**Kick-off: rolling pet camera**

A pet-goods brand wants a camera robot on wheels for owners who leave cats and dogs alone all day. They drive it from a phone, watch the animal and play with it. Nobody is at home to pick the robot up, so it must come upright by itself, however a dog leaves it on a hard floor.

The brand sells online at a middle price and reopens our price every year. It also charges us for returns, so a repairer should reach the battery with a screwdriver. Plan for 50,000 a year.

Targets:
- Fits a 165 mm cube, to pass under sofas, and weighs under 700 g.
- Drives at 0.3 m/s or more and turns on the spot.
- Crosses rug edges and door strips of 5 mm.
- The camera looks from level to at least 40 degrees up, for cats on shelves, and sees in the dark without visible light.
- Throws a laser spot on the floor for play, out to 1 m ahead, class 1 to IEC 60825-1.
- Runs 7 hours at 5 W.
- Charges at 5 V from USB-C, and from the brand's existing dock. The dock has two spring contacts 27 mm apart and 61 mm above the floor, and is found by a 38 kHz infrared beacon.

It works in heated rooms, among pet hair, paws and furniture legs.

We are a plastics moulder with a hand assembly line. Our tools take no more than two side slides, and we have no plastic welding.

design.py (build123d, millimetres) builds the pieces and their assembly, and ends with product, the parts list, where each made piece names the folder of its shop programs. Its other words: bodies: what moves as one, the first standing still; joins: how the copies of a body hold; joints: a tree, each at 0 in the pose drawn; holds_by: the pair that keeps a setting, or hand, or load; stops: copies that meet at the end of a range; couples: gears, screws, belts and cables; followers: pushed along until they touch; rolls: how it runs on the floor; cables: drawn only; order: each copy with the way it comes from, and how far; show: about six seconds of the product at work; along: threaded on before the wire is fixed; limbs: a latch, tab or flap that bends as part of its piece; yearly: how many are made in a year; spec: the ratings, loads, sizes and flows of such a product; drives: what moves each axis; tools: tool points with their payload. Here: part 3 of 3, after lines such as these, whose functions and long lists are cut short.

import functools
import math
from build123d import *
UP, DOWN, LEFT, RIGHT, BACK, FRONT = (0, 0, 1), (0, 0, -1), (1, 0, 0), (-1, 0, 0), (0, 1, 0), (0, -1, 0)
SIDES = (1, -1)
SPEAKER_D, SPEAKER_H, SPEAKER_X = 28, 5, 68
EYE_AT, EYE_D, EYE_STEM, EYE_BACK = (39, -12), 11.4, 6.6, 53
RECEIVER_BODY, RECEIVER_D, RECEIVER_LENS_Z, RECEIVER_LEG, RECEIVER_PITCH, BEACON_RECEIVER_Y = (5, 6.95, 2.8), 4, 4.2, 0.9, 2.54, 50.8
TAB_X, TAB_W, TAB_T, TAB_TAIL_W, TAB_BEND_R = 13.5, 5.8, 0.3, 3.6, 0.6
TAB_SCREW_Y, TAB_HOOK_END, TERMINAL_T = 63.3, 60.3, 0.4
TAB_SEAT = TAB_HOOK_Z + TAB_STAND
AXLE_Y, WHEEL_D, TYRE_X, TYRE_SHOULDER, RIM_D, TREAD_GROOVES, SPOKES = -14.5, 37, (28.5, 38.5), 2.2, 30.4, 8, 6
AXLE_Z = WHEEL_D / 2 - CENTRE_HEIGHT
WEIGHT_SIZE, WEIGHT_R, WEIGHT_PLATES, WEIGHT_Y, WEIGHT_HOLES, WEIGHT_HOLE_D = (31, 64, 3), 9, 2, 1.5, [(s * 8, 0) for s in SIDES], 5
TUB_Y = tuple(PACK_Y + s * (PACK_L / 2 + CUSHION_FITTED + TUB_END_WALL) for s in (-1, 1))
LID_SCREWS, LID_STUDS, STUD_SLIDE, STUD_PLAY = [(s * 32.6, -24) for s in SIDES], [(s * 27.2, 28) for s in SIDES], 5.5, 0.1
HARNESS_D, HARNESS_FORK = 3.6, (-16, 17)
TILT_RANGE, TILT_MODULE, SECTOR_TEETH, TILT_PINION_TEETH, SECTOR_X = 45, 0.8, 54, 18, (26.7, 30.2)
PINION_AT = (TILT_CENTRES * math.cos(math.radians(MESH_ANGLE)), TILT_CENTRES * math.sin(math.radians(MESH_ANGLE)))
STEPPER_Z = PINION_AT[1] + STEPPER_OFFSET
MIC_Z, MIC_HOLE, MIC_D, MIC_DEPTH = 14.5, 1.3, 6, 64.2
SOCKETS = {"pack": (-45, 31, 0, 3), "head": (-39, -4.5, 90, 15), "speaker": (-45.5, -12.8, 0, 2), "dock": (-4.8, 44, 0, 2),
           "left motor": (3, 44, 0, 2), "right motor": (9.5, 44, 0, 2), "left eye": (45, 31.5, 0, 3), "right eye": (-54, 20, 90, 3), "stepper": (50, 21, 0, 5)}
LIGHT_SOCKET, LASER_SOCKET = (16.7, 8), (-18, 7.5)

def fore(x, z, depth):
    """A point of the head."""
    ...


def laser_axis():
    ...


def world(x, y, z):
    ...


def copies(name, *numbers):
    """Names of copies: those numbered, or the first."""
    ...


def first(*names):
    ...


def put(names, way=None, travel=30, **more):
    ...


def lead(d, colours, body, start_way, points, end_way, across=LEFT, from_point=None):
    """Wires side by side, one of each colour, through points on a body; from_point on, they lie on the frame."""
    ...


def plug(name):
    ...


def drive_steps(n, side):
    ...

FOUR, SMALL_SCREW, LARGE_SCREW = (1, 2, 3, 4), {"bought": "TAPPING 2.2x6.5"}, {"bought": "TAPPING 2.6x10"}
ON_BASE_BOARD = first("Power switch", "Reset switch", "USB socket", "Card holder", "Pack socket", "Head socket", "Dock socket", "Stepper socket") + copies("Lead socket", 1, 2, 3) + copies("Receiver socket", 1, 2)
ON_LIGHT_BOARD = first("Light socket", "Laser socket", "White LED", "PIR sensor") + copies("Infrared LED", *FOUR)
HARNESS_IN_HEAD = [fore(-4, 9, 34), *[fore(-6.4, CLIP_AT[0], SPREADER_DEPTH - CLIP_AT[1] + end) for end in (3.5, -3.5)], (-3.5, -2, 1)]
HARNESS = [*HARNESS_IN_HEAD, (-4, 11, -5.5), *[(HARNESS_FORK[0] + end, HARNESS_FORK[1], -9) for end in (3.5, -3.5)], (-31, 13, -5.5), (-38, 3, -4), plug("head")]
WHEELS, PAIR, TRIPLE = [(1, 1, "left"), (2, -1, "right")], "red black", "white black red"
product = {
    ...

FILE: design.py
    # Rails. VIN: 5 V 2 A from USB-C or the tabs, each through a diode; 1 A of it goes to the TP4056 charger, and the rest through a third diode to VSYS.
    # VBAT: 3.7 V from the protected pack, through a 2 A resettable fuse. A MOSFET joins it to VSYS only while VIN is absent: on the dock the pack
    # carries no load, and its charge ends after about 11 h. VSW: VSYS behind the MOSFET that the slide switch works, so that the switch cuts every drive;
    # 1.4 A at work, 2.8 A for a moment when both wheels stall. 5V: 0.9 A from the MT3608, whose input a load switch opens in standby.
    # 3V3: 0.6 A from the AP2112K, always on, for the controller, the PIR sensor and the camera module's radio; the PIR line or the radio's serial line wakes the controller.
    # Wheel motors (0.7 A stalled): DRV8833 on VSW, a pair each; the controller reads a shunt in each bridge, and stops a wheel that takes over 0.45 A for half a second.
    # Stepper (0.2 A): four MOSFETs on 5V, five wires. Dock receivers: fed and read by the controller, off in standby; the outer ones have three wires each, the middle one is on the board.
    # Head: fifteen wires in a sleeve, laid across the tilt axis between a clip on the head and a fork on the frame. Thirteen go to the camera module (5V, 3V3, serial link,
    # card, speaker), and two to the light board (3V3, PIR). The camera module feeds microphone and antenna, and by five wires the light board, whose MOSFETs switch
    # the white LED, the infrared LEDs and the laser. There are no brakes or encoders.
    "cables": [
        *lead(HARNESS_D, "black", "head", BACK, [fore(0, 12.5, 44.2), *HARNESS], DOWN, from_point=1 + len(HARNESS_IN_HEAD)),
        *lead(1.3, "red black yellow", "frame", (-1, 0, 0.2), [(-18.5, 19, -21.5), (-27, 19.3, -19.5), (-35, 21.5, -11), (-40, 27, -4.5), plug("pack")], DOWN, across=(0.5, 0.87, 0)),
        *lead(0.8, "red orange yellow grey blue", "frame", UP, [(12, PINION_AT[0], STEPPER_Z + 15.5), (26, 27, 29), (45, 22, 12), plug("stepper")], DOWN, across=(0.7, 0.7, 0)),
        *[wire for _, s, side in WHEELS for colour, x, start in (("red", 1.45, [(s * 1.5, AXLE_Y + 4.2, AXLE_Z)]), ("black", 0.5, [(s * 1.2, AXLE_Y - 4.2, AXLE_Z - 0.7), (s * 1.2, AXLE_Y, AXLE_Z - 4)])) for wire in
          lead(0.9, colour, "frame", BACK if colour == "red" else DOWN, [*start, (s * x, 4, -48.5), (s * x, TUB_Y[1] - 3, -46.5), *[(s * x, TUB_Y[1] + 1, z) for z in (-42.5, -36, -23, -19)],
                                                                        (SOCKETS[f"{side} motor"][0] / 2 + s * x, 39.5, -12 + s), (SOCKETS[f"{side} motor"][0] + s * (x - 1), *plug(f"{side} motor")[1:])], DOWN)],
        *lead(0.8, PAIR, "frame", LEFT, [(-SPEAKER_X + SPEAKER_H, -4, -4), (-52, -9, -6), plug("speaker")], DOWN, across=BACK),
        *[wire for s, colour in zip(SIDES, PAIR.split()) for wire in
          lead(1.2, colour, "frame", FRONT, [(s * TAB_X, TAB_SCREW_Y - 8, TAB_SEAT + TAB_T + 1.1), (-4.5 + s * 7, 48.5, -4.5), (SOCKETS["dock"][0] + s, *plug("dock")[1:])], DOWN)],
        *[wire for _, s, side in WHEELS for wire in
          lead(0.7, TRIPLE, "frame", UP, [(s * EYE_AT[0], EYE_BACK - RECEIVER_BODY[2] / 2, EYE_AT[1] + RECEIVER_LENS_Z + RECEIVER_LEG), (s * 36, 48.5, -1), (s * 33.5, 42, 0), (s * 40, 33, 0),
                                          plug(f"{side} eye")], DOWN)],
        *lead(0.6, "red black white yellow green", "head", UP, [fore(LIGHT_SOCKET[0] - 1, LIGHT_SOCKET[1] + 4, 57), fore(14, 19, 54.5), fore(8, 21, 49), fore(5, 14.5, 45.7)], DOWN),
        *lead(0.6, "orange blue", "head", UP, [fore(LIGHT_SOCKET[0] + 2.5, LIGHT_SOCKET[1] + 4, 57), fore(16, 21.5, 54), fore(5, 23, 45), fore(-1, 13, 38), *HARNESS], DOWN, from_point=4 + len(HARNESS_IN_HEAD)),
        *lead(0.6, PAIR, "head", BACK, [fore(0, 37.1, 47), fore(-7, 35, 43), fore(-15, 24, 52), fore(LASER_SOCKET[0], LASER_SOCKET[1] + 4, 57)], DOWN),
        *lead(0.6, PAIR, "head", (0, 1, 0.4), [fore(0, MIC_Z, MIC_DEPTH - 2.7), fore(0, 19, 55), fore(0, 19.5, 49), fore(0, 14.5, 45.7)], DOWN),
        *lead(0.8, "black", "head", (0, 0.5, -1), [fore(8, 54.6, 38.2), fore(5, 38, 37), fore(-4, 23, 43), fore(-5, 14.5, 45.7)], DOWN),
    ],
    "order": [
        put(first("Lower shell")),
        *[put(copies("Counterweight", n + 1), UP, 80) for n in range(WEIGHT_PLATES)], put(copies("Weight screw", 1, 2), UP, 70),
        *drive_steps(1, 1), *drive_steps(2, -1),
        put(first("Chassis"), UP, 80), put(copies("Chassis screw", *FOUR), UP, 60), put(copies("Frame stud", 1, 2), UP, 40),
        put(first("Slider"), path=[[0, -6, 0], [0, 0, 40]]),
        {"group": "base board", "steps": [put(first("Base board")), put(ON_BASE_BOARD[2:], UP, 15), put(copies("Dock receiver", 3), DOWN, 15),
                                          put(first("Power switch", "Switch lever"), UP, 15), put(first("Reset switch", "Reset plunger"), UP, 15)]},
        put(["@base board"], path=[[0, -2.2, 0], [0, 0, 5], [0, -0.4, 0], [0, 0, 60]]), put(copies("Board screw", *FOUR), UP, 40),
        put(copies("Charging tab", 1, 2), BACK), put(copies("Dock terminal", 1, 2), UP), put(copies("Tab screw", 1, 2), UP),
        put(copies("Rear window", 1, 2) + first("Middle window"), BACK), put(copies("Dock receiver", 1, 2), path=[[0, -2.3, 0], [0, 0, 40]]),
        {"group": "pack", "steps": [put(first("Battery pack")), put(copies("Pack cushion", 1), BACK, 10), put(copies("Pack cushion", 2), FRONT, 10)]},
        put(["@pack"], UP, 60),
        {"group": "tilt frame", "steps": [put(first("Tilt frame")), put(first("Pack pad"), DOWN), put(first("Stepper", "Stepper shaft"), path=[[-11, 0, 0], [0, 0, 40]]),
                                          put(copies("Stepper screw", 1, 2), RIGHT, 60), put(first("Tilt pinion"), LEFT)]},
        put(["@tilt frame"], path=[[0, STUD_SLIDE, 0], [0, 0, 50]]), put(copies("Frame screw", 1, 2), UP, 40),
        {"group": "light board", "steps": [put(first("Light board")), put(ON_LIGHT_BOARD[2:], FRONT, 15), put(ON_LIGHT_BOARD[:2], BACK, 15)]},
        {"group": "lens ring", "steps": [put(first("Lens ring")), put(first("Lens glass"), FRONT, 10)]},
        {"group": "lamp", "steps": [put(first("Reflector")), put(first("Lamp glass"), FRONT, 10)]},
        {"group": "camera", "steps": [put(first("Camera module")), put(first("Lens"), FRONT), put(first("Heat spreader"), BACK, 10), put(first("Harness clip"), path=[[3, 0, 0], [0, 30, 0]])]},
        {"group": "carrier", "steps": [put(first("Carrier")), put(first("Light seal"), FRONT, 15), put(["@camera"], BACK, 90), put(copies("Camera screw", *FOUR), BACK, 70)]},
        {"group": "head", "steps": [
            put(first("Visor")), put(["@lens ring"], BACK, 60), put(["@lamp"], BACK, 60), put(first("PIR dome", "Microphone", "Antenna"), BACK, 60),
            put(first("Laser"), path=[list(laser_axis().z_dir * -12), [0, 40, 0]]), put(["@light board"], BACK, 60), put(copies("Light screw", 1, 2), BACK, 60),
            put(["@carrier"], BACK, 60), put(copies("Carrier screw", *FOUR), BACK, 80)]},
        put(["@head"], UP, 110, turn={"at": world(0, 0, 0), "axis": RIGHT, "angle": 38}),
        put(first("Pivot bush"), RIGHT, 60), put(first("Bush screw"), RIGHT, 60),
        put(first("Tilt sector"), path=[[6, 0, 0], [0, 0, 50]]), put(first("Sector screw"), LEFT, 60),
        {"group": "speaker cap", "steps": [put(copies("Side cap", 2)), put(first("Speaker"), LEFT, 15)]},
        put(first("Side cap"), UP, 80), put(["@speaker cap"], UP, 80),
        {"group": "top", "steps": [put(first("Upper shell")), put(first("Crest"), UP, 50), put(copies("Crest screw", 1, 2), DOWN, 80)]},
        put(["@top"], UP, 90), put(copies("Shell screw", *FOUR), DOWN, 70),
    ],
    "show": [{"move": {"roll": 150, "tilt": 15}, "seconds": 1}, {"move": {"tilt": TILT_RANGE}, "seconds": 2}, {"light": True, "seconds": 0.5},
             {"move": {"roll": -60, "tilt": 15}, "seconds": 2}, {"move": {"roll": 0, "tilt": 0}, "seconds": 1}],
    "spec": {"size": [143, 143, 146], "grams": 540, "volts": 3.7, "watts": 5, "run_hours": 7},
}
